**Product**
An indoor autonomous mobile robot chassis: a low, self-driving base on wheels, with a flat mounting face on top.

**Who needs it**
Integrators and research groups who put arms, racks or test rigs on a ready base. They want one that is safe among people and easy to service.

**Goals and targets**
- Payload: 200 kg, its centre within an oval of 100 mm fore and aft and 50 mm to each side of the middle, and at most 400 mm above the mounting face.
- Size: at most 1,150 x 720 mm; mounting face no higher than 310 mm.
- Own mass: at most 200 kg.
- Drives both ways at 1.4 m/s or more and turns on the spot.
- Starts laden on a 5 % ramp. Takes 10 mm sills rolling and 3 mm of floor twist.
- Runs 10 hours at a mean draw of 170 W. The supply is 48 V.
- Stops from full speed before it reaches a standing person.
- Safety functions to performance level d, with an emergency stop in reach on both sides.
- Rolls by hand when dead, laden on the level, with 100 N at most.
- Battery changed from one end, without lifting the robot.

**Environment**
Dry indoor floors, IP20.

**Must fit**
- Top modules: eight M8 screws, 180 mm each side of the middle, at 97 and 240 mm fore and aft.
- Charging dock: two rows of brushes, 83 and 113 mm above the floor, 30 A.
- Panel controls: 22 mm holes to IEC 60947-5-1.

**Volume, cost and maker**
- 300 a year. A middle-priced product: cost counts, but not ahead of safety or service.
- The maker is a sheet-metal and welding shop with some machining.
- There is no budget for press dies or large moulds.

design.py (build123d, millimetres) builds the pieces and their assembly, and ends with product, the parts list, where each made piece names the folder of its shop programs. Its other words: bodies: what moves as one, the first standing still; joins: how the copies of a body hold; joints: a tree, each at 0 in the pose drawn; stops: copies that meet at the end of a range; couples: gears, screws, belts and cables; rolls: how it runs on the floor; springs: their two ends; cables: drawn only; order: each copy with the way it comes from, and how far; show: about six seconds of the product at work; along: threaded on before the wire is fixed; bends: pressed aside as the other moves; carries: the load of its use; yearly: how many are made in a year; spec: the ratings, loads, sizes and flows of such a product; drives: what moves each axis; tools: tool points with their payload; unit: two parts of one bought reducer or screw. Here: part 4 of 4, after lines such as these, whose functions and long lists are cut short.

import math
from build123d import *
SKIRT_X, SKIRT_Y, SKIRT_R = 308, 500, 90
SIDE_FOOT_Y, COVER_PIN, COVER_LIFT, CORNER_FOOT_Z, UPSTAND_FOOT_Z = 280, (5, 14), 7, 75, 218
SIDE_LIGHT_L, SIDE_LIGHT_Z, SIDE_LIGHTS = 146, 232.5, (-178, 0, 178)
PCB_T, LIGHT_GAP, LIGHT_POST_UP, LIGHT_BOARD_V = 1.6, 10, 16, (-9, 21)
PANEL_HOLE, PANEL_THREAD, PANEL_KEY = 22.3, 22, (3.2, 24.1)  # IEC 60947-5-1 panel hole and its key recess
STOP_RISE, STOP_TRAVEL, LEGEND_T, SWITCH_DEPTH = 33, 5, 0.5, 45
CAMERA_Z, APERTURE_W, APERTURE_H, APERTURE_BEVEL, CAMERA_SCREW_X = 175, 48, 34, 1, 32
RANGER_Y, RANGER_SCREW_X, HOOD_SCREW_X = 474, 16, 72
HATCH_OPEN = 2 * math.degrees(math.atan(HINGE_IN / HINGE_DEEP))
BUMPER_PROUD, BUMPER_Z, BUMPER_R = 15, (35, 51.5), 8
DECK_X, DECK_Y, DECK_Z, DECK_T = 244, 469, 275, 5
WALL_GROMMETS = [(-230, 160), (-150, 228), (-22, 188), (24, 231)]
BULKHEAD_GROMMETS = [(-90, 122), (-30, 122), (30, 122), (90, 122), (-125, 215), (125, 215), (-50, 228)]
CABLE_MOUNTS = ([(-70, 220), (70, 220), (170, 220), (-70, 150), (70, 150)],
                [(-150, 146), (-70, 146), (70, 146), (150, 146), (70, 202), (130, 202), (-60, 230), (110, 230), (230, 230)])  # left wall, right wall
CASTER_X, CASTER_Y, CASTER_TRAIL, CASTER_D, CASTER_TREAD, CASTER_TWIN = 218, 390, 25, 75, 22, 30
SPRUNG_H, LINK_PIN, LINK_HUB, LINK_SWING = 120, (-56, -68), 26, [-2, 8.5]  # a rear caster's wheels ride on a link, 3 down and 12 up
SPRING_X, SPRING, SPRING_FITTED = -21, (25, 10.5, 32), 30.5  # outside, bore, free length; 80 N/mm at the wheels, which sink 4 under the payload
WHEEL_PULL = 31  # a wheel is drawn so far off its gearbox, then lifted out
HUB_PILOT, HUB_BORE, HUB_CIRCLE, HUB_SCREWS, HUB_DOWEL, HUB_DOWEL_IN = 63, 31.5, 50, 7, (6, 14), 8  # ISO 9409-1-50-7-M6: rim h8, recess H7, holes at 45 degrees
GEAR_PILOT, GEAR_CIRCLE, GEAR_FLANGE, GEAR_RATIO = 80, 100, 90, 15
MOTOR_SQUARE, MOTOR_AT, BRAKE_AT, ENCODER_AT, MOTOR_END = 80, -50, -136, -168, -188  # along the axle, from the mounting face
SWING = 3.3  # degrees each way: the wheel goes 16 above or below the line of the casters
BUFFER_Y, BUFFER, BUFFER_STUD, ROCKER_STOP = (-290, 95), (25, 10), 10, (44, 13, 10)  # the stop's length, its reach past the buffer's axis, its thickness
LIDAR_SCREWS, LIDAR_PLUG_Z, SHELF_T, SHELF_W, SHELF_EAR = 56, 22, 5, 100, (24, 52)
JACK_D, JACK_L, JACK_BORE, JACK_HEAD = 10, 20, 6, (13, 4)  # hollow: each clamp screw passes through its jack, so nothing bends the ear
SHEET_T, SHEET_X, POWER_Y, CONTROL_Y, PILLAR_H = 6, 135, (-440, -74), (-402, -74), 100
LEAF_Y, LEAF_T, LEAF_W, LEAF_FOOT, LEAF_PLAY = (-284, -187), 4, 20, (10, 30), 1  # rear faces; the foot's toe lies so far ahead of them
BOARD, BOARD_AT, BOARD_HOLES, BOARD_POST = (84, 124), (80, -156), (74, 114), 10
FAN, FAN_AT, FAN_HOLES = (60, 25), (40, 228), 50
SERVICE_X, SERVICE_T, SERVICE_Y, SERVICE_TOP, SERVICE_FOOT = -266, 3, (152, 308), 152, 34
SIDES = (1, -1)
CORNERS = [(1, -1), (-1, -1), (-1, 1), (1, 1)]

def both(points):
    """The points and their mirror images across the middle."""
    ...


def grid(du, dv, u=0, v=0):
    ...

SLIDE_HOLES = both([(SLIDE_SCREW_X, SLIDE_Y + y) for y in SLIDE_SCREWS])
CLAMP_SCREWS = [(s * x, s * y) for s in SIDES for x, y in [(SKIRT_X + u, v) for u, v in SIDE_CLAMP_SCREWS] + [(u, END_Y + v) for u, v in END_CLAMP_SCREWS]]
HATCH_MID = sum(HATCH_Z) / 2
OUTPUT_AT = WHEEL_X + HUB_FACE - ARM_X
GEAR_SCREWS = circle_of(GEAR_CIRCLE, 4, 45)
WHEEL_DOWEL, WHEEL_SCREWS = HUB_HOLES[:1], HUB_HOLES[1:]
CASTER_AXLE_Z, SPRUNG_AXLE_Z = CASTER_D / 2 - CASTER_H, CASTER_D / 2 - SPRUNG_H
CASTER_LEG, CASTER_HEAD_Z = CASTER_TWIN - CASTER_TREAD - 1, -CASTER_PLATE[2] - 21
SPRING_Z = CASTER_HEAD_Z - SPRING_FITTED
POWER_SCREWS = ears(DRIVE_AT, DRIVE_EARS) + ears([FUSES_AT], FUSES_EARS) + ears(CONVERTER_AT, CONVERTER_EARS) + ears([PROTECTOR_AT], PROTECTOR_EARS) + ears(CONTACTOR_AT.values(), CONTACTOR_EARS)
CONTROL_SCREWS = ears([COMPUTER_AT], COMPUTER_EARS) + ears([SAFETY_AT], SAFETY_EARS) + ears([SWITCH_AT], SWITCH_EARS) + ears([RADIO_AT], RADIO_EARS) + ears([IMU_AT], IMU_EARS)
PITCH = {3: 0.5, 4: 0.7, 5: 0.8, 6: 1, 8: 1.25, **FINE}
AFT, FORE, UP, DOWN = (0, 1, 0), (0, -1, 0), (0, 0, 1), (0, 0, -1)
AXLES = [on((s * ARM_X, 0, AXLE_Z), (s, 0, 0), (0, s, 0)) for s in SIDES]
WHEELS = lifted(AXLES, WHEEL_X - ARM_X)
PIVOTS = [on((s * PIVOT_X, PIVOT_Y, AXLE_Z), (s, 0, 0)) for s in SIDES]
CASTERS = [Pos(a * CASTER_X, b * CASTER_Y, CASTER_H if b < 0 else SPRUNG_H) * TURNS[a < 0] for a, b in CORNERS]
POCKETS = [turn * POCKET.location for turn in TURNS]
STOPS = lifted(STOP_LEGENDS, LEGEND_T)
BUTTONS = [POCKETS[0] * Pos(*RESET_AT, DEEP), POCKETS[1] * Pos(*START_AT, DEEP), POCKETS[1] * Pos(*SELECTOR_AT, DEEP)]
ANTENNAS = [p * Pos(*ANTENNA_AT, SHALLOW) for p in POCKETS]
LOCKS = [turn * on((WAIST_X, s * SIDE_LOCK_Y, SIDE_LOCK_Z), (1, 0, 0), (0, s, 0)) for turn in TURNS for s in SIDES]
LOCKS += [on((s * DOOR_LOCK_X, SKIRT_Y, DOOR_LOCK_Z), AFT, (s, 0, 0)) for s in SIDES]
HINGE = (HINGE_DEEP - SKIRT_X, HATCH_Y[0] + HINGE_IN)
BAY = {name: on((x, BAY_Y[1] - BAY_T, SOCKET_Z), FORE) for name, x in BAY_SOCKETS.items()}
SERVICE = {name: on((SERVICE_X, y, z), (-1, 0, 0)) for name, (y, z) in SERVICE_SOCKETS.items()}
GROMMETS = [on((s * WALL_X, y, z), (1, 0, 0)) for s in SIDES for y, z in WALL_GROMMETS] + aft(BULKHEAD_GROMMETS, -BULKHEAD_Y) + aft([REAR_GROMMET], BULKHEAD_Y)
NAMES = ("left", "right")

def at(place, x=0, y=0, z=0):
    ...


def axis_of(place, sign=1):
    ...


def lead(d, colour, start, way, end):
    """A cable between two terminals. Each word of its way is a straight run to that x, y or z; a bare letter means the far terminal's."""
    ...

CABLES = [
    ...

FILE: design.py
    # stop circuit
    lead(4, "yellow", "safety sto 1", "z235 x145 z180 y-230/z165 z145 x z120 y/z105", "left drive sto"),
    lead(4, "yellow", "safety sto 2", "z240 x150 z170 y-235/z160 z140 x30 x10/y x", "right drive sto"),
    lead(4, "yellow", "safety coil", "z225 x85 x95/y-265 x110 x125/z235 x145 z170 x150/z160 z140 y-310 x y", "drive contactor coil"),
    lead(4, "yellow", "safety drive mirror", "z210 y-250/z220 z240 x145 z160 x150/z150 z130 x y", "drive contactor mirror"),
    lead(4, "yellow", "safety payload", "y-310 z205 y-280 z260 x125 x135/y-275 x155 z150 x20 y x", "payload contactor coil"),
    lead(4, "yellow", "safety payload mirror", "z210 y-245/z225 z250 x150 z125 x65 y x", "payload contactor mirror"),
    lead(4, "yellow", "safety payload enable", "z225 x110 y-225 y-210/z235 y x150 z150 x", "block payload enable"),
    lead(4, "yellow", "safety dock", "y-303 z200 y-295/z210 z230 y-260 x115 x125/z235 x145 z160 x150/z150 z120 y x", "dock contactor mirror"),
    lead(4, "green", "left drive speed", "z145 y-170 x145 z235 x110 z205 y-275 x/y-285 y-303 z", "safety speed 1"),
    lead(4, "green", "right drive speed", "z150 y-155 x150 z205 y-165/z220 z240 x50 z205 y-270 x/y-280 y-303 z", "safety speed 2"),
    lead(4, "yellow", "service pilot", "x-178 z195 y-40 x70 x85/z205 x140 y-65 x145/y-75 y-165 z235 x80 z205 y-310 z x", "safety pilot"),
    lead(4, "yellow", "safety module", "z220 x0 x-20/y-250 x-40 x-50/z215 x z", "bay module"),
    lead(4, "yellow", "safety lidar 1", "z215 y-230 z250 x150 z x", "lidar 1 supply"),
    lead(4, "yellow", "safety lidar 2", "z240 y-160 x145 z210 y-75 x135/y-60 y15 x-110 x-125/y25 x-140 x-155/z220 x-178 y315 z x", "lidar 2 supply"),
    lead(4, "yellow", "safety stop 1", "z215 y-190 z250 y-160 x149 z220 x178 y220 z x", "left stop"),
    lead(4, "yellow", "safety stop 2", "z250 x155 z145 x26 x15/y-235 x-130 x-145/z155 x-160 x-178/y-250 x-205 z185 x z", "right stop"),
    lead(4, "yellow", "safety reset", "z215 y-210 z245 y-145 x155 x165/z243 x184 y z", "reset"),
    lead(4, "yellow", "safety bumper", "z215 y-230 z245 x145 z165 x235 x250/y x286 z", "bumper"),
    # brake release
    lead(4, "grey", "release NO", "x-195 z145 y x-220 x-235/z130 x", "release switch"),
    lead(4, "yellow", "release NC", "x-178 z215 y20 x135 y-60 x145/y-75 y-120 z250 x85 z210 y-303 x z", "safety release"),
    lead(4, "black", "release left", "z111 y-220 z155 x-170 x-155/z145 x y-130 z120 y/z105", "left drive release"),
    lead(4, "black", "release right", "z105 x-225/z120 z145 x-188 x-170/y-240 x-110 z111 y-215 x/y-200 y", "right drive release"),
    # control board: CAN, outputs and inputs
    lead(4, "purple", "board can 1", "z235 x150 z145 y x", "left drive can"),
    lead(4, "purple", "board can 2", "z235 y-220 x145 z135 x z111 y/z100", "right drive can"),
    lead(4, "grey", "board coil", "z190 x105/z205 z240 x160 z125 y x", "dock contactor coil"),
    lead(4, "purple", "board battery", "z250 x145 z220 y-75 x135/y-60 y25 x-10 x-20/z x", "battery can"),
    lead(4, "grey", "board fan", "z255 x x90/y-110 x145 z225 y-75 x140/y-65 y x95 x85/z", "fan"),
    lead(4, "grey", "board left light", "z240 x95 x105/y-145 x170 z215 x182/z200 z175 y z", "left light"),
    lead(4, "grey", "board right light", "z240 x140 x155/y-140 x178 y15 x-182 y40 y60/z259 y z", "right light"),
    lead(4, "grey", "board front light", "z235 x155 z140 y-210 x160/y-220 y z175 x", "front light"),
    lead(4, "grey", "board start", "z190 y-150/z200 z240 x150 z150 x-60 x-70/z145 x-150 z210 x-200 y-105 z y", "start"),
    lead(4, "grey", "board selector", "z240 x110 y-225 x150 z150 x-140 x-155/z160 x-178 y-90 x-230 x-240/z164 x z", "selector"),
    lead(4, "grey", "board speaker", "z190 y-120/z200 z250 y-150 x155 z120 y-190 x140/y-205 y-230 z150 x178 y150 z106 y x", "speaker in"),
    # Ethernet, USB and radio
    lead(5, "blue", "computer lan", "y-224 y-240/z y-320 x/y-340", "switch computer"),
    lead(5, "blue", "radio lan", "y-320 x30 x20/z x", "switch radio"),
    lead(5, "blue", "safety lan", "z225 x z", "switch safety"),
    lead(5, "blue", "bay lan 1", "y-262 z y-320 x", "switch bay 1"),
    lead(5, "blue", "bay lan 2", "y-262 z210 x15 y-320 x z", "switch bay 2"),
    lead(5, "blue", "service lan", "x-188 y200 z145 y-205 y-215/z150 y-240 x145 y-275 z240 x z", "switch service"),
    lead(5, "blue", "lidar 1 lan", "y-245 x150 y-280 z235 x115 z195 x y-310 y-330/z", "switch lidar 1"),
    lead(5, "blue", "switch lidar 2", "y-305 z215 y-270 x-75 x-55/z235 x160 z145 y-225 x-140 x-150/z150 x-178 z180 y-222/z190 z230 y320 z x", "lidar 2 lan"),
    lead(4, "black", "computer imu", "y-255 y-265/z197 y x", "imu usb"),
    lead(4, "black", "computer board", "y-230 z220 x y", "board computer"),
    lead(4, "black", "computer usb 1", "y-225 z x", "bay usb 1"),
    lead(4, "black", "computer usb 2", "y-225 x z", "bay usb 2"),
    lead(4, "black", "computer camera", "y-221 z245 x160 y-275 z170 y-410 x y-435 y-445/z", "camera"),
    lead(4, "black", "computer ranger", "y-221 z235 y-135 x150 z150 x80 y-80 y-66/z135 y-52 y-32/z152 y55 z x", "ranger"),
    lead(4, "black", "radio antenna 1", "y-330 x115/y-320 y-295 z245 y-235 x150 z165 x240 z135 y-275 x y", "left antenna"),
    lead(4, "black", "radio antenna 2", "y-335 x95/y-315 y-290 z210 y-140 z240 x145 x155/z235 x178 y20 x-200 y z", "right antenna"),
]

# ---------------------------------------------------------------- product

BLACK, WHITE, DECK_GREY = "#262626 paint", "#f2f2f2 paint", "#444444 paint"
GEAR_MOTOR = "servo gear motor 48 V 750 W 3000 rpm, 80 frame, with 15:1 planetary wheel gearbox (3200 N radial), flange ISO 9409-1-50-7-M6, spring brake 24 V 2 N m and safety-rated sine-cosine encoder"
CASTER = "twin-wheel AGV swivel castor, top plate 80 x 130, 75 x 22 polyurethane, 200 kg"
SPRUNG_CASTER = "spring-loaded twin-wheel AGV swivel castor, top plate 80 x 130, 75 x 22 polyurethane, 120 kg, polyurethane spring 25 x 32, 80 N/mm and 15 of travel between its own stops"
LIDAR = "safety laser scanner, type 3, PL d, 30 m, 24 V 10 W, Ethernet, two safe outputs and inputs that select its fields"
SAFETY_EDGE = "safety edge, cut to length: hollow EPDM profile 16.5 x 16.5 with fixing tail, tape switch 7 x 2, 24 V, 8k2 end resistor"
LOCK = "quarter-turn cam lock 22 x 14, tubular key, cranked cam 32 x 3 with ramped edges, grip adjustable from 6 to 10"
STOP = "mushroom emergency stop 22 mm, flat 40 mm head on a red collar, latching, 2 NC"
BUTTON = "flat push button switch 22 mm, black bezel, spring return, 2 NO"
SELECTOR = "metal knob selector switch 22 mm, off and on, 2 NO"
RELEASE_SWITCH = "knob selector switch 22 mm, two maintained positions, 1 NO and 1 NC"
DRAWER_PLUG = "blind-mating drawer connector on floating bushes, 1.5 each way, 2 poles 60 V 120 A and 4 signal pins"
MODULE_CONNECTOR = "round push-pull connector, 8 contacts, 30 V 2 A: female panel socket 22 mm and its latching plug"
ISOLATOR = "battery isolator switch 60 V 150 A, 22 mm panel hole"


def made(name, material, finish, **more):
    return {name: {"folder": name.lower().replace(" ", "_"), "material": material, "finish": finish, **more}}


def family(material, finish, *names):
    return {key: entry for name in names for key, entry in made(name, material, finish).items()}


def bought(what, material, finish, grams, threads=None):
    return {"bought": what, "material": material, "finish": finish, "grams": grams, **({"threads": threads} if threads else {})}


def thread(male, d, z0, z1, at=((0, 0),), pitch=None):
    return [{"male": male, "d": d, "pitch": pitch or PITCH[d], "from": [x, y, z0], "to": [x, y, z1]} for x, y in at]


def nut_of(what):
    return bought(what, "zinc steel", "zinc steel", 8, thread(False, PANEL_THREAD, 0, 4))


def socket_of(what, finish):
    return bought(what, "zinc", finish, 35, thread(True, PANEL_THREAD, 0, -13))


def some(name, *numbers):
    return [f"{name}-{k}" for k in numbers]


def first(name, count, start=1):
    return some(name, *range(start, start + count))


def pairs(how, ones, others):
    others = [others] * len(ones) if isinstance(others, str) else others
    return [[a, b, how] for a, b in zip(ones, others)]


def twice(names):
    return [name for name in names for _ in SIDES]


def put(copies, way=None, travel=30, **more):
    return {"put": [copies] if isinstance(copies, str) else copies, **({"from": list(way), "travel": travel} if way else {}), **more}


def group(name, *steps):
    return {"group": name, "steps": list(steps)}

# Every screw and nut of the drive units, casters, lidar mounts and tray hinge that has no lock nut is set with medium threadlocker, which no join names
STANDARD = {
    "ISO4762 M3x6": ["Board screw"], "ISO4762 M3x8": ["Handle screw"], "ISO4762 M3x16": ["Camera screw"],
    "ISO4762 M4x8": ["Plug screw", "Hood screw", "Speaker screw", "Power tray screw", "Control tray screw", "Service screw", "Release unit screw", "Fuse screw", "Bay screw"],
    "ISO4762 M4x10": ["Leaf screw"], "ISO4762 M4x16": ["Block screw", "Fan screw", "Ranger screw"],
    "ISO4762 M5x12": ["Lidar screw"], "ISO4762 M5x25": ["Shelf screw"], "ISO4762 M6x16": ["Pillar screw"],
    "ISO4762 M6x20": ["Wheel screw", "Gearbox screw", "Battery screw"], "ISO4762 M8x14": ["Caster screw"],
    "ISO4762 M8x20": ["Pivot block screw"], "ISO4026 M6x16": ["Pin set screw"],
    "ISO7380 M3x6": ["Light screw"], "ISO7380 M4x12": ["Clamp screw"], "ISO7380 M5x8": ["Foot screw"],
    "ISO10642 M4x10": ["Rail screw"], "ISO10642 M6x16": ["Deck screw"],
    "ISO4032 M3": ["Surround nut"], "ISO7040 M6": ["Bar nut"], "ISO4035 M6x0.75": ["Antenna nut"], "ISO4035 M10x1": ["Jack nut"],
    "ISO7089 M3": ["Surround washer"], "ISO7089 M6": ["Bar washer"],
    "CLINCH M6": ["Battery nut"], "ISO2338 5x14": ["Cover pin", "Bay pin"], "ISO2338 6x14": ["Wheel dowel", "Pivot dowel"], "DIN6799 3.2": ["Hatch clip"], "MAGNET 10x3": ["Hatch magnet"],
}
PIECES = {
    **family("mild steel S235", BLACK, "Base plate", "Long wall", "Front bulkhead", "Rear bulkhead", "Front plate", "Caster seat", "Front gusset", "Gusset", "Top rail", "Rocker stop", "Lock keeper", "Hinge lug", "Front post", "Front lug", "Door jamb", "Battery tray"),
    **family("steel DC01", BLACK, "Side clamp", "End clamp"),
    **family("mild steel S235", DECK_GREY, "Deck", "Deck bracket"),
    **family("structural steel S355", "zinc steel", "Swing arm", "Rocker seat", "Pivot sleeve", "Pivot block"),
    **family("mild steel S235", "zinc steel", "Lidar shelf", "Hinge leaf"),
    **made("Pivot pin", "steel C45", "steel"),
    **made("Wheel core", "cast iron", "blackened steel"),
    **made("Tyre", "TPU", "#303030 plastic"),
    **family("steel DC01", WHITE, "Side cover", "Hatch side cover", "Reset pocket", "Start pocket", "Front cover", "Rear door", "Front corner wall", "Rear lidar wall", "Rear plain wall", "Front lidar top", "Front plain top", "Rear lidar top", "Rear plain top", "Corner upstand", "Cover foot", "Hatch", "Hatch lug", "Hatch stop"),
    "Corner foot": {"folder": "cover_foot", "material": "steel DC01", "finish": WHITE},
    **made("Hatch pin", "stainless steel 303", "stainless steel"),
    **made("Charging surround", "steel DC01", "#383838 paint"),
    **family("steel DC01", BLACK, "Connector bay", "Service panel"),
    **made("Camera window", "acrylic", "#141414 plastic"),
    **family("acrylic", "#40f0e6 plastic", "Side diffuser", "Front diffuser"),
    **made("Camera hood", "PA12", "black plastic"),
    **made("Ranger hood", "ABS", "black plastic"),
    **made("Corner plaque", "PA12", "#d4d4d4 plastic"),
    **made("Contact block", "acetal (POM)", "#363636 plastic"),
    **made("Contact bar", "copper", "nickel"),
    **made("Battery rail", "acetal (POM)", "white plastic"),
    **family("aluminium 5052-H32", "aluminium", "Power tray", "Control tray"),
    **made("Control board", "FR4", "green"),
    **family("FR4", "white", "Side light board", "Front light board"),
    **{name: {"bought": size} for size, names in STANDARD.items() for name in names},
    **{name: {"bought": "ISO7380 M4x8", "finish": "stainless steel"} for name in ("Front cover screw", "Bracket screw")},
    "Bar screw": {"bought": "ISO10642 M6x35", "finish": "stainless steel"},
    "Gearbox case": bought(GEAR_MOTOR, "steel", "steel", 2500, thread(False, 6, 0, -12, GEAR_SCREWS)),
    "Gearbox output": bought(GEAR_MOTOR, "steel", "steel", 1150, thread(False, 6, OUTPUT_AT, OUTPUT_AT - 14, WHEEL_SCREWS)),
    "Motor stator": bought(GEAR_MOTOR, "steel", "black paint", 1900),
    "Motor rotor": bought(GEAR_MOTOR, "steel", "steel", 850),
    "Motor brake": bought(GEAR_MOTOR, "steel", "grey paint", 800),
    "Motor encoder": bought(GEAR_MOTOR, "aluminium", "black plastic", 140),
    "Rocker buffer": bought("polyurethane stop buffer 25 x 10, 90 Shore A, with one stud M6 x 10", "polyurethane", "yellow rubber", 14, thread(True, 6, 0, BUFFER_STUD)),
    "Rocker cushion": bought("rubber stop buffer 25 x 20, 55 Shore A, 100 N/mm, with one stud M6 x 10", "rubber NR", "black rubber", 20, thread(True, 6, 0, BUFFER_STUD)),
    "Pivot bush": bought("flanged sintered bush 20 x 26 x 20, flange 32 x 3", "sintered bronze SINT-A50, oil-soaked", "bronze", 34),
    "Caster plate": bought(CASTER, "zinc steel", "zinc steel", 750),
    "Caster fork": bought(CASTER, "steel", "blackened steel", 570),
    "Caster wheel": bought(CASTER, "polyurethane on aluminium", "#282828 rubber", 210),
    "Sprung caster plate": bought(SPRUNG_CASTER, "zinc steel", "zinc steel", 750),
    "Sprung caster fork": bought(SPRUNG_CASTER, "steel", "blackened steel", 450),
    "Sprung caster link": bought(SPRUNG_CASTER, "steel", "blackened steel", 240),
    "Caster spring": bought(SPRUNG_CASTER, "polyurethane", "red rubber", 15),
    "Sprung caster wheel": bought(SPRUNG_CASTER, "polyurethane on aluminium", "#282828 rubber", 210),
    "Lidar": bought(LIDAR, "aluminium", "#2a2a2a paint", 740, thread(False, 5, 0, 10, grid(LIDAR_SCREWS, LIDAR_SCREWS))),
    "Lidar window": bought(LIDAR, "acrylic", "#352426 plastic", 60),
    "Camera": bought("USB camera module 5 V 1.5 W, wide angle", "aluminium", "black plastic", 70, thread(False, 3, 0, -10, both([(CAMERA_SCREW_X, 0)]))),
    "Rear range sensor": bought("time-of-flight range sensor, USB, 5 V 2 W", "ABS", "dark grey plastic", 80, thread(False, 4, 0, 10, both([(RANGER_SCREW_X, 0)]))),
    "Battery": bought("LiFePO4 battery pack 48 V 45 Ah in a steel case, with BMS protection, thermistors and CAN, 120 A peak", "steel", "#2a2a2a paint", 27000),
    "Battery plug": bought(DRAWER_PLUG, "PBT-GF30 V0", "black plastic", 80),
    "Battery contact": bought(DRAWER_PLUG, "copper", "silver", 30),
    "Servo drive": bought("servo drive 48 V, 20 A rated, 40 A peak, CANopen, with inrush limiter, safe torque off, encoder output, 24 V brake output and release input", "aluminium", "#303840 paint", 650),
    "Fuse block": bought("power distribution unit 58 V 125 A with minus bus, five soft-start outlets with electronic fuses to 40 A, two diode charge inlets and two enable inputs, one with off-delay", "PBT-GF30 V0", "black plastic", 380),
    "Circuit protector": bought("electronic circuit protector 24 V, five channels, each set from 1 to 4 A", "PC V0", "grey plastic", 110),
    "Brake release unit": bought("DC buffer module 24 V 2 A with charger, fuse and its own 1.2 Ah NiMH battery", "ABS V0", "grey plastic", 420),
    "Main fuse": bought("bolt-down fuse 58 V 100 A in its covered holder", "PBT-GF30 V0", "red plastic", 110),
    "Converter 24 V": bought("DC-DC converter 48 V to 24 V, 240 W", "aluminium", "aluminium", 320),
    "Converter 12 V": bought("DC-DC converter 48 V to 12 V, 120 W", "aluminium", "aluminium", 300),
    "Contactor": bought("two-pole DC contactor 60 V, 50 A a pole, with mirror contact, coil 24 V 3 W", "PBT-GF30 V0", "black plastic", 280),
    "Computer": bought("fanless industrial computer 12 V 35 W", "aluminium", "dark grey paint", 1200),
    "Safety controller": bought("two-channel safety controller with speed monitor for two axes, PL d, 24 V 5 W", "PC", "yellow plastic", 320),
    "Ethernet switch": bought("industrial Ethernet switch, 8 ports, 24 V 4 W", "steel", "grey paint", 380),
    "Wireless client": bought("industrial wireless client, two antenna ports, 24 V 5 W", "aluminium", "blue paint", 190),
    "Inertial sensor": bought("six-axis inertial sensor, USB, 5 V 0.5 W", "aluminium", "orange paint", 30),
    "Speaker": bought("boxed speaker with voice module 24 V 3 W", "ABS", "black plastic", 120),
    "Fan": bought("axial fan 60 x 60 x 25, 24 V 2 W, 38 m3/h, with finger guard and M4 inserts", "PBT", "black plastic", 60, thread(False, 4, 0, 12, grid(FAN_HOLES, FAN_HOLES))),
    "Side bumper": bought(SAFETY_EDGE, "rubber EPDM", "#343434 rubber", 100),
    "End bumper": bought(SAFETY_EDGE, "rubber EPDM", "#343434 rubber", 145),
    "Tape switch": bought(SAFETY_EDGE, "TPE", "yellow plastic", 90),
    "Grommet": bought("rubber grommet for a 50 mm hole, 50 x 44, 6 mm panel", "rubber", "black rubber", 8),
    "Jack screw": bought("hollow adjusting screw M10 x 1 x 16, bore 6, hexagon 13", "zinc steel", "zinc steel", 10, thread(True, JACK_D, 0, JACK_L - JACK_HEAD[1])),
    "Hinge screw": bought("shoulder screw 6 x 10, M5, ISO 7379, 12.9", "alloy steel 12.9", "blackened steel", 5.9, thread(True, 5, -2.4, -9.5)),
    "Bar spacer": bought("round spacer 10 x 6.4 x 20, brass", "brass", "brass", 8),
    "Door pin": bought("unthreaded weld pin 6 x 12, ISO 13918 UT, steel", "mild steel S235", "copper plated steel", 2.7),
    "Cable mount": bought("cable tie 3.6 on a self-adhesive mount 19 x 19", "PA66", "black plastic", 1.5),
    "Cable lug": bought("right-angled ring terminal M6, 6 mm2", "copper", "tin", 6),
    "Tray pillar": bought("male-female hexagon standoff M6 x 100 + 14, 10 across flats, steel", "zinc steel", "zinc steel", 67, thread(True, 6, 0, -14) + thread(False, 6, PILLAR_H, PILLAR_H - 15)),
    "Board post": bought("circuit board pillar M3 x 10, male and female, brass", "brass", "brass", 2, thread(True, 3, 0, -6) + thread(False, 3, BOARD_POST, BOARD_POST - 7.5)),
    "Light post": bought("tapped weld stud 6 x 10, M3, ISO 13918 IT, steel", "mild steel S235", "copper plated steel", 2, thread(False, 3, LIGHT_GAP, LIGHT_GAP - 7)),
    "Surround stud": bought("weld stud M3 x 8, ISO 13918 PT, steel 4.8, copper plated", "mild steel S235", "copper plated steel", 0.43, thread(True, 3, 2, 8)),
    "Power socket": socket_of("round panel socket 22 mm, 4 finger-safe female contacts, 60 V 20 A", "nickel"),
    "Signal socket": socket_of(MODULE_CONNECTOR, "nickel"),
    "Loop plug": bought(MODULE_CONNECTOR, "brass", "nickel", 30),
    "Ethernet socket": socket_of("RJ45 panel feed-through 22 mm", "nickel"),
    "USB socket": socket_of("USB-A panel feed-through 22 mm", "nickel"),
    "Socket nut": nut_of("panel nut M22 x 1.5, 27 across flats"),
    "Isolator": bought(ISOLATOR, "PA6-GF30", "black plastic", 170, thread(True, PANEL_THREAD, -SERVICE_T, 9)),
    "Isolator nut": nut_of(ISOLATOR),
    "Isolator shaft": bought(ISOLATOR, "steel", "steel", 15, thread(False, 3, 16, 7)),
    "Isolator handle": bought(ISOLATOR, "PA6-GF30", "red plastic", 12),
    "Lock barrel": bought(LOCK, "zinc die-cast", "chrome", 36, thread(True, PANEL_THREAD, 0, -14)),
    "Lock plug": bought(LOCK, "zinc die-cast", "chrome", 16),
    "Lock tongue": bought(LOCK, "zinc steel", "zinc steel", 12),
    "Lock nut": nut_of(LOCK),
    "Stop legend": bought("emergency stop legend disc 60 mm, yellow", "PVC", "#e8d84a plastic", 2),
    "Stop body": bought(STOP, "pa6", "#dc2a22 plastic", 14, thread(True, PANEL_THREAD, -0.5, -13)),
    "Stop head": bought(STOP, "pa6", "#dc2a22 plastic", 14),
    "Stop contacts": bought(STOP, "pa6", "grey plastic", 28),
    "Stop nut": nut_of(STOP),
    "Button bezel": bought(BUTTON, "pa66", "black plastic", 12, thread(True, PANEL_THREAD, -0.5, -13)),
    "Reset button": bought(BUTTON, "pc", "#6aa5d8 plastic", 2.5),
    "Start button": bought(BUTTON, "pc", "#2c7a3a plastic", 2.5),
    "Button contacts": bought(BUTTON, "pa66", "grey plastic", 25),
    "Button nut": nut_of(BUTTON),
    "Selector bezel": bought(SELECTOR, "zinc", "chrome", 30, thread(True, PANEL_THREAD, -0.5, -13)),
    "Selector knob": bought(SELECTOR, "zinc", "chrome", 25),
    "Selector contacts": bought(SELECTOR, "pa66", "grey plastic", 25),
    "Selector nut": nut_of(SELECTOR),
    "Release bezel": bought(RELEASE_SWITCH, "pa66", "black plastic", 12, thread(True, PANEL_THREAD, -0.5, -13)),
    "Release knob": bought(RELEASE_SWITCH, "pa66", "yellow plastic", 6),
    "Release contacts": bought(RELEASE_SWITCH, "pa66", "grey plastic", 25),
    "Release nut": nut_of(RELEASE_SWITCH),
    "Antenna": bought("folding WLAN antenna 2.4 and 5 GHz on its bulkhead socket", "TPE", "#202020 plastic", 18, thread(True, 6, 0, -9, pitch=0.75)),
}

CORNER_NAMES = ("front left", "front right", "rear right", "rear left")
CORNER_WALLS = ["Front corner wall-1", "Front corner wall-2", "Rear lidar wall-1", "Rear plain wall-1"]
CORNER_TOPS = ["Front lidar top-1", "Front plain top-1", "Rear lidar top-1", "Rear plain top-1"]
CORNER_LONG_WALLS, GUSSET_NAMES = some("Long wall", 1, 2, 2, 1), first("Front gusset", 2) + first("Gusset", 2)
SIDE_COVERS, POCKET_STRIPS, LONG_WALLS = ["Side cover-1", "Hatch side cover-1"], ["Reset pocket-1", "Start pocket-1"], first("Long wall", 2)
LEFT_MOUNTS, RIGHT_MOUNTS = first("Cable mount", len(CABLE_MOUNTS[0])), first("Cable mount", len(CABLE_MOUNTS[1]), len(CABLE_MOUNTS[0]) + 1)
GEAR_MOTOR_PARTS = ("Gearbox case", "Gearbox output", "Motor stator", "Motor rotor", "Motor brake", "Motor encoder")
BODIES, JOINTS, STOP_LIST, SPRINGS = {"chassis": ["Base plate-1"]}, [], [], []


def joint(name, kind, parent, copies, point, axis, **more):
    BODIES[name] = copies
    JOINTS.append({"name": name, "type": kind, "on": parent, "moves": name, "at": list(point), "axis": list(axis), **more})


for k, side in enumerate(NAMES):
    n, arm = k + 1, f"{side} arm"
    carried = [f"{name}-{n}" for name in ("Swing arm", "Pivot sleeve", "Rocker seat", "Caster plate", "Gearbox case", "Motor stator", "Motor brake", "Motor encoder")]
    carried += some("Pivot bush", n, n + 2) + first("Gearbox screw", 4, 4 * k + 1) + first("Caster screw", 4, 4 * k + 1)
    joint(arm, "hinge", "chassis", carried, at(PIVOTS[k]), (1, 0, 0), range=[-SWING, SWING])
    joint(f"{side} wheel", "hinge", arm, [f"Gearbox output-{n}", f"Wheel dowel-{n}", f"Wheel core-{n}", f"Tyre-{n}", *first("Wheel screw", HUB_SCREWS, HUB_SCREWS * k + 1)], at(WHEELS[k]), (1, 0, 0))
    joint(f"{side} rotor", "hinge", arm, [f"Motor rotor-{n}"], at(AXLES[k], z=MOTOR_AT), (1, 0, 0))
    joint(f"{side} stop", "slide", "chassis", [f"Stop head-{n}"], at(STOPS[k], z=STOP_RISE), axis_of(STOPS[k], -1), range=[0, STOP_TRAVEL])
    STOP_LIST += [{"joint": arm, "at": s * SWING, "between": [f"Swing arm-{n}", f"{stop}-{n}"]} for s, stop in zip(SIDES, ("Rocker buffer", "Front gusset"))]
for k, (corner, place, (a, b)) in enumerate(zip(CORNER_NAMES, CASTERS, CORNERS)):
    n, swivel, link, wheels = k % 2 + 1, f"{corner} swivel", f"{corner} link", f"{corner} caster wheels"
    if b < 0:
        joint(swivel, "hinge", f"{NAMES[k]} arm", [f"Caster fork-{n}"], at(place), UP)
        joint(wheels, "hinge", swivel, first("Caster wheel", 2, 2 * n - 1), at(place, CASTER_TRAIL, 0, CASTER_AXLE_Z), (0, -a, 0))
    else:
        joint(swivel, "hinge", "chassis", [f"Sprung caster fork-{n}", f"Caster spring-{n}"], at(place), UP)
        joint(link, "hinge", swivel, [f"Sprung caster link-{n}"], at(place, LINK_PIN[0], 0, LINK_PIN[1]), (0, -a, 0), range=LINK_SWING)
        joint(wheels, "hinge", link, first("Sprung caster wheel", 2, 2 * n - 1), at(place, CASTER_TRAIL, 0, SPRUNG_AXLE_Z), (0, -a, 0))
        SPRINGS.append({"copy": f"Caster spring-{n}", "from": [link, at(place, SPRING_X, 0, SPRING_Z)], "to": [swivel, at(place, SPRING_X, 0, CASTER_HEAD_Z)]})
for k, place in enumerate(LOCKS):  # the tongue swings down to open
    joint(f"lock {k + 1}", "hinge", "chassis", [f"Lock plug-{k + 1}", f"Lock tongue-{k + 1}"], at(place), tuple((Vector(at(place, x=1)) - place.position).cross(Vector(DOWN))), range=[0, 90])
for k, name in enumerate(("Reset button", "Start button")):
    joint(name.lower(), "slide", "chassis", [f"{name}-1"], at(BUTTONS[k], z=11), axis_of(BUTTONS[k], -1), range=[0, 4])
joint("selector", "hinge", "chassis", ["Selector knob-1"], at(BUTTONS[2]), axis_of(BUTTONS[2], -1), range=[0, 90])
joint("brake release", "hinge", "chassis", ["Release knob-1"], at(SERVICE["release"]), (1, 0, 0), range=[0, 90])
joint("isolator", "hinge", "chassis", ["Isolator shaft-1", "Isolator handle-1", "Handle screw-1"], at(SERVICE["isolator"]), (-1, 0, 0), range=[0, 90])
joint("hatch", "hinge", "chassis", ["Hatch-1"], (*HINGE, HATCH_MID), UP, range=[0, round(HATCH_OPEN)], holds_by=["Hatch magnet-1", "Hatch-1"])
STOP_LIST += [{"joint": "hatch", "at": 0, "between": ["Hatch-1", "Hatch stop-1"]}, {"joint": "hatch", "at": round(HATCH_OPEN), "between": ["Hatch-1", "Hatch side cover-1"]}]

JOINS = [
    # frame: MAG fillet welds
    *pairs("weld", [*LONG_WALLS, "Front bulkhead-1", "Rear bulkhead-1", "Front plate-1", "Battery tray-1", *GUSSET_NAMES, *first("Front lug", 2), *first("Door jamb", 2), *first("Cover pin", 4)], "Base plate-1"),
    *pairs("weld", twice(["Front bulkhead-1", "Rear bulkhead-1", "Front plate-1"]), LONG_WALLS * 3),
    *pairs("weld", GUSSET_NAMES + first("Caster seat", 2), CORNER_LONG_WALLS + CORNER_LONG_WALLS[2:]),
    *pairs("weld", first("Gusset", 2), first("Caster seat", 2)),
    *pairs("weld", first("Top rail", 2) + first("Front post", 2) + first("Door jamb", 2), LONG_WALLS * 3),
    *pairs("weld", first("Lock keeper", 4) + first("Rocker stop", 4) + first("Bay pin", 4), twice(LONG_WALLS) * 3),
    *pairs("weld", first("Hinge lug", 2), LONG_WALLS[0]),
    *pairs("weld", first("Rocker seat", 2) + first("Pivot sleeve", 2), first("Swing arm", 2) * 2),
    # covers: TIG, ground flush; studs by capacitor discharge
    *pairs("weld", CORNER_TOPS + some("Corner foot", 1, 3, 5, 7), CORNER_WALLS * 2),
    *pairs("weld", some("Corner foot", 2, 4, 6, 8), first("Corner upstand", 4)),
    *pairs("weld", first("Corner upstand", 4), CORNER_TOPS),
    *pairs("weld", POCKET_STRIPS, SIDE_COVERS),
    *pairs("weld", first("Cover foot", 4) + first("Door pin", 2), twice([*SIDE_COVERS, "Rear door-1"])),
    *pairs("weld", [*first("Hatch lug", 2), "Hatch stop-1"], "Hatch side cover-1"),
    *pairs("weld", first("Light post", 10), [*twice(twice(SIDE_COVERS)), *twice(["Front cover-1"])]),
    *pairs("weld", first("Surround stud", 4), "Front cover-1"),
    *pairs("press", first("Battery nut", 2), "Battery tray-1"),
    *pairs("press", first("Pivot dowel", 4), "Base plate-1"),
    *pairs("press", first("Pivot bush", 4) + first("Wheel dowel", 2), first("Pivot sleeve", 2) * 2 + first("Gearbox output", 2)),
    *pairs("overmould", first("Tyre", 2), first("Wheel core", 2)),
    *pairs("snap", first("Grommet", len(GROMMETS)), [wall for wall in LONG_WALLS for _ in WALL_GROMMETS] + ["Front bulkhead-1"] * len(BULKHEAD_GROMMETS) + ["Rear bulkhead-1"]),
    ["Loop plug-1", "Signal socket-1", "snap"],
    # polyurethane glue on the magnet; acrylic transfer tape on the covers, drawn without thickness
    *pairs("glue", first("Side diffuser", 6), [cover for cover in SIDE_COVERS for _ in SIDE_LIGHTS]),
    *pairs("glue", [*first("Front diffuser", 2), "Camera window-1"], "Front cover-1"),
    *pairs("glue", first("Corner plaque", 2), CORNER_WALLS[::2]),
    ["Hatch magnet-1", "Hatch stop-1", "glue"],
    *pairs("glue", LEFT_MOUNTS, LONG_WALLS[0]), *pairs("glue", RIGHT_MOUNTS, LONG_WALLS[1]),
]


def outward(k):
    return (SIDES[k], 0, 0)


def inward(k):
    return (-SIDES[k], 0, 0)


def frame_steps():
    steps = [put("Base plate-1"), put(["Front bulkhead-1", "Rear bulkhead-1"], UP), put(LONG_WALLS, UP, 250)]
    steps += [put("Battery tray-1", UP, 250), put(first("Hinge lug", 2), inward(0))]
    steps += [put(["Front plate-1", *first("Front post", 2)], FORE), put(first("Front lug", 2), UP), put(first("Door jamb", 2), AFT)]
    for k in (0, 1):
        steps += [put(f"Caster seat-{2 - k}", outward(k), 150), put([f"Front gusset-{k + 1}", f"Gusset-{2 - k}"], UP, 240)]
        steps += [put([f"Top rail-{k + 1}", *[copy for name in ("Rocker stop", "Lock keeper", "Bay pin") for copy in first(name, 2, 2 * k + 1)]], outward(k), 60)]
    walls = len(WALL_GROMMETS)
    steps += [put(first("Cover pin", 4), UP, 20), {"put": first("Battery nut", 2), "path": [[0, 0, -10], [0, 110, 0]]}, put(first("Pivot dowel", 4), UP, 20)]
    steps += [*[put(first("Grommet", walls, k * walls + 1), inward(k), 15) for k in (0, 1)], put(LEFT_MOUNTS, outward(0)), put(RIGHT_MOUNTS, outward(1))]
    return steps + [put(first("Grommet", len(BULKHEAD_GROMMETS), 2 * walls + 1), FORE, 15), put(f"Grommet-{len(GROMMETS)}", FORE, 15)]


def running_gear_steps():
    steps = [{"put": [f"Rocker cushion-{k + 1}", f"Rocker buffer-{k + 1}"], "path": [[0, 0, -15], [SIDES[k] * 130, 0, 0]]} for k in (0, 1)]
    steps += [*[{"put": [f"Pivot block-{k + 1}"], "path": [[0, 0, 10], [SIDES[k] * 160, 0, 0]]} for k in (0, 1)], put(first("Pivot block screw", 8), DOWN)]
    for k, side in enumerate(NAMES):
        n, out = k + 1, outward(k)
        steps += [
            group(f"{side} drive unit",
                  put(f"Swing arm-{n}"), put(f"Rocker seat-{n}", DOWN, 50), put(f"Pivot sleeve-{n}", out, 40), put(f"Pivot bush-{n}", out), put(f"Pivot bush-{n + 2}", inward(k)),
                  put([f"{name}-{n}" for name in GEAR_MOTOR_PARTS], inward(k), 70), put(first("Gearbox screw", 4, 4 * k + 1), out), put(f"Wheel dowel-{n}", out, 15)),
            put(f"@{side} drive unit", DOWN, 150), put(f"Pivot pin-{n}", out, 110),
            group(f"{side} wheel", put(f"Wheel core-{n}"), put(f"Tyre-{n}", out, 55)),  # the tyre is moulded in place on its core
            {"put": [f"@{side} wheel"], "path": [[SIDES[k] * WHEEL_PULL, 0, 0], [0, 0, 60], [SIDES[k] * 90, 0, 0]]}, put(first("Wheel screw", HUB_SCREWS, HUB_SCREWS * k + 1), out)]
    steps += [put([f"Caster plate-{n}", f"Caster fork-{n}", *first("Caster wheel", 2, 2 * n - 1)], DOWN, 110) for n in (1, 2)]
    steps += [put([*[f"Sprung caster {part}-{n}" for part in ("plate", "fork", "link")], f"Caster spring-{n}", *first("Sprung caster wheel", 2, 2 * n - 1)], DOWN, 125) for n in (1, 2)]
    return steps + [put(first("Caster screw", 16), DOWN, 80), put(first("Pin set screw", 4), DOWN, 40)]


def panel_part(names, nut, place, behind=()):
    """From the front through its hole, then the nut and whatever clips on from behind."""
    return [put(names, axis_of(place), 40), *[put(name, axis_of(place, -1), 25) for name in (nut, *behind)]]


def electric_steps():
    bay = zip(["Power socket-1", "Signal socket-1", "Ethernet socket-1", "USB socket-1", "Ethernet socket-2", "USB socket-2"], first("Socket nut", 6), BAY.values())
    steps = [
        group("charging block", put("Contact block-1"), put(first("Bar spacer", 4), FORE), put(first("Contact bar", 2), FORE), put(first("Bar screw", 4), FORE, 40), put(first("Cable lug", 2) + first("Bar washer", 2), AFT), put(first("Bar nut", 4), AFT)),
        put("@charging block", FORE), put(first("Block screw", 4), FORE),
        put("Camera-1", AFT), put("Camera hood-1", FORE), put(first("Camera screw", 2), FORE),
        put("Rear range sensor-1", UP, 60), put(first("Ranger screw", 2), DOWN), put("Ranger hood-1", UP, 60), put(first("Hood screw", 2), UP),
        put("Fan-1", AFT), put(first("Fan screw", 4), FORE), put(["Battery plug-1", *first("Battery contact", 2)], AFT), put(first("Plug screw", 2), AFT),
        put(first("Battery rail", 2), UP), put(first("Rail screw", len(SLIDE_HOLES)), UP),
        *[{"put": [name], "path": [[0, 0, 20], [s * 130, 0, 0]]} for name, s in zip(("Speaker-1", "Brake release unit-1"), SIDES)],
        put(first("Speaker screw", 2) + first("Release unit screw", 2), UP), put("Main fuse-1", outward(1)), put(first("Fuse screw", 2), outward(1))]
    for k, way in enumerate((AFT, FORE)):
        n = k + 1
        for j in range(4 * k + 4, 4 * k, -1):  # the inner pair first
            steps += [group(f"jack {j}", put(f"Jack screw-{j}"), put(f"Jack nut-{j}", (FORE, AFT)[k], 20)), {"put": [f"@jack {j}"], "path": [[12 * c for c in way], [SIDES[k] * 130, 0, 0]]}]
        steps += [group(f"lidar {n}", put([f"Lidar-{n}", f"Lidar window-{n}"]), put(f"Lidar shelf-{n}", DOWN), put(first("Lidar screw", 4, 4 * k + 1), DOWN)), put(f"@lidar {n}", UP, 170), put(first("Shelf screw", 4, 4 * k + 1), way)]
    return steps + [
        group("service panel", put("Service panel-1"), put(["Isolator-1", "Isolator shaft-1"], (1, 0, 0)), put("Isolator nut-1", (-1, 0, 0)), put("Isolator handle-1", (-1, 0, 0)), put("Handle screw-1", (-1, 0, 0)),
              *panel_part("Power socket-2", "Socket nut-7", SERVICE["charge"]), *panel_part("Ethernet socket-3", "Socket nut-8", SERVICE["lan"]),
              *panel_part(["Release bezel-1", "Release knob-1"], "Release nut-1", SERVICE["release"], ["Release contacts-1"])),
        put("@service panel", UP), put(first("Service screw", 2), UP),
        group("power tray", put("Power tray-1"), put([*first("Servo drive", 2), "Fuse block-1", "Circuit protector-1", "Converter 24 V-1", "Converter 12 V-1", *first("Contactor", 3)], UP), put(first("Power tray screw", len(POWER_SCREWS)), UP)),
        put("@power tray", UP, 240), put(first("Tray pillar", 4), UP),
        group("control tray", put("Control tray-1"), put(["Computer-1", "Safety controller-1", "Ethernet switch-1", "Wireless client-1", "Inertial sensor-1", *first("Board post", 4)], UP),
              put(first("Control tray screw", len(CONTROL_SCREWS)), UP), put("Control board-1", UP), put(first("Board screw", 4), UP), put(first("Hinge leaf", 2), outward(0), 60), put(first("Leaf screw", 4), DOWN)),
        {"put": ["@control tray"], "path": [[-LEAF_W, 0, 0], [0, 0, 140]]}, put("Hinge screw-1", AFT, 15), put("Hinge screw-2", FORE, 15), put(first("Pillar screw", 4), UP),
        group("connector bay", put("Connector bay-1"), *[step for part in bay for step in panel_part(*part)], put("Loop plug-1", FORE)),
        put("@connector bay", UP, 70), *[put(first("Bay screw", 2, 2 * k + 1), inward(k)) for k in (0, 1)]]


def lock_steps(k):
    return panel_part([f"Lock barrel-{k + 1}", f"Lock plug-{k + 1}"], f"Lock nut-{k + 1}", LOCKS[k])


def tongues(*locks):
    return [{"put": [f"Lock tongue-{k + 1}"], "path": [[20 * (a - b) for a, b in zip(at(LOCKS[k]), at(LOCKS[k], x=1))], [120 * c for c in axis_of(LOCKS[k])]]} for k in locks]


def cover_steps():
    """The deck goes on first: every cover, and the battery, comes and goes with it in place."""
    steps = [put("End bumper-1", AFT, 200), put("End bumper-2", FORE, 200), *[put(f"Side bumper-{k + 1}", outward(k)) for k in (0, 1)], put("Tape switch-1", in_place="threaded")]
    steps += [put(first("Side clamp", 2) + first("End clamp", 2), DOWN), put(first("Clamp screw", len(CLAMP_SCREWS)), DOWN)]
    steps += [group("deck", put("Deck-1"), put(first("Deck bracket", 2), DOWN), put(first("Bracket screw", 2), DOWN)), put("@deck", UP, 40), put(first("Deck screw", 12), UP), put(first("Bracket screw", 2, 3), FORE)]
    for k, (corner, (a, b)) in enumerate(zip(CORNER_NAMES, CORNERS)):
        n = k + 1
        steps += [group(f"{corner} corner", put(CORNER_WALLS[k]), put(CORNER_TOPS[k], UP), put(f"Corner upstand-{n}", UP), put(first("Corner foot", 2, 2 * k + 1), (-a, 0, 0)),
                        *([] if k % 2 else [put(f"Corner plaque-{k // 2 + 1}", (0, b, 0))])), put(f"@{corner} corner", (a, 0, 0), 170)]
        steps += [{"put": first("Foot screw", 2, 2 * k + 1), "path": [[0, -b * 70, 0], [a * 130, 0, 0]]}]
    steps += [put("Battery-1", AFT, 440), put(first("Battery screw", 2), UP)]
    for k, side in enumerate(NAMES):
        n, into = k + 1, inward(k)
        welded = [put(SIDE_COVERS[k]), put(POCKET_STRIPS[k], axis_of(POCKETS[k], -1)), put(first("Cover foot", 2, 2 * k + 1) + first("Light post", 4, 4 * k + 1), into)]
        fitted = [put(first("Side diffuser", 3, 3 * k + 1), into), put(f"Side light board-{n}", into), put(first("Light screw", 4, 4 * k + 1), into), *lock_steps(2 * k), *lock_steps(2 * k + 1),
                  put(f"Stop legend-{n}", axis_of(STOPS[k])), *panel_part([f"Stop body-{n}", f"Stop head-{n}"], f"Stop nut-{n}", STOPS[k], [f"Stop contacts-{n}"]),
                  *panel_part([f"Button bezel-{n}", ("Reset button-1", "Start button-1")[k]], f"Button nut-{n}", BUTTONS[k], [f"Button contacts-{n}"]), *panel_part(f"Antenna-{n}", f"Antenna nut-{n}", ANTENNAS[k])]
        if k:
            welded += [put([*first("Hatch lug", 2), "Hatch stop-1"], into)]
            fitted += [*panel_part(["Selector bezel-1", "Selector knob-1"], "Selector nut-1", BUTTONS[2], ["Selector contacts-1"]),
                       put("Hatch magnet-1", into), put("Hatch-1", outward(k)), put("Hatch pin-1", DOWN, 12), put("Hatch pin-2", UP, 12), put(first("Hatch clip", 2), (1, 0, 0), 10)]
        steps += [group(f"{side} cover", *welded, *fitted), *tongues(2 * k, 2 * k + 1), {"put": [f"@{side} cover"], "path": [[0, 0, COVER_LIFT], [SIDES[k] * 130, 0, 0]]}]
    return steps + [
        group("rear door", put("Rear door-1"), put(first("Door pin", 2), FORE), *lock_steps(4), *lock_steps(5)), *tongues(4, 5), put("@rear door", AFT, 140),
        group("front cover", put("Front cover-1"), put(first("Light post", 2, 9) + first("Surround stud", 4), AFT), put(["Charging surround-1", *first("Front diffuser", 2)], AFT),
              put(first("Surround washer", 4), AFT), put(first("Surround nut", 4), AFT), put("Front light board-1", AFT), put(first("Light screw", 2, 9), AFT), put("Camera window-1", FORE)),
        put("@front cover", FORE, 140), put(first("Front cover screw", 4), FORE)]


def casters_to(heading, rolled):
    """Casters trailing for travel ahead (1) or astern (-1), their wheels turned by that many mm."""
    swivels = {f"{corner} swivel": 90 * heading * a for corner, (a, _) in zip(CORNER_NAMES, CORNERS)}
    return swivels | {f"{corner} caster wheels": round(math.degrees(-rolled / (CASTER_D / 2))) for corner in CORNER_NAMES}


RUN = 900
product = {
    "name": "Autonomous mobile robot chassis, 200 kg",
    "yearly": 300,
    "pieces": PIECES,
    "bodies": BODIES,
    "joins": JOINS,
    "joints": JOINTS,
    "stops": STOP_LIST,
    "springs": SPRINGS,
    "bends": [[f"Rocker cushion-{n}", f"Swing arm-{n}"] for n in (1, 2)],
    "couples": [{"follows": f"{side} rotor", "drive": f"{side} wheel", "ratio": GEAR_RATIO, "between": [f"Motor rotor-{n}", f"Gearbox output-{n}"], "unit": True} for n, side in enumerate(NAMES, 1)],
    "rolls": {"along": list(FORE), "wheels": [[f"{side} wheel", f"Tyre-{n}"] for n, side in enumerate(NAMES, 1)]},
    # 2.39 N m x 15 x 0.94, and twice that at the peak current; 383 kg up 5 % at 0.5 m/s2 asks 17 N m of each, a friction of 0.35
    # a safety stop asks 0.3 on a twisted floor, and 0.42 on that slope or with the payload at the edge of its oval
    # when the power fails, the brakes' 30 N m may skid the wheels; on the level they still stop it within 0.7 m
    "drives": [{"joint": f"{side} wheel", "by": [f"Motor stator-{n}", f"Motor rotor-{n}"], "rated": 33, "peak": 66, "speed": 1200, "brake": True} for n, side in enumerate(NAMES, 1)],
    # the payload's centre lies within an oval of 100 fore and aft and 50 to each side of the deck's middle, and 400 above the deck at most
    "tools": [{"on": "Deck-1", "at": [0, 0, DECK_Z + DECK_T], "payload_kg": 200}],
    "carries": [{"on": ["Deck-1"], "newtons": 1962}],
    "cables": CABLES,
    "order": frame_steps() + running_gear_steps() + electric_steps() + cover_steps(),
    "show": [
        {"light": True, "seconds": 0.5},
        {"move": casters_to(1, 0), "seconds": 0.7},
        {"move": {"roll": RUN, **casters_to(1, RUN)}, "seconds": 2},
        {"move": casters_to(-1, RUN), "seconds": 0.7},
        {"move": {"roll": 0, **casters_to(-1, 2 * RUN)}, "seconds": 2},
        {"move": {"left stop": STOP_TRAVEL, "hatch": 100}, "seconds": 0.8},
    ],
    "spec": {"size": [2 * (SKIRT_Y + BUMPER_PROUD), 2 * (SKIRT_X + BUMPER_PROUD), DECK_Z + DECK_T], "grams": 183000, "volts": 48, "watts": 170, "ip": 20, "run_hours": 10},
}
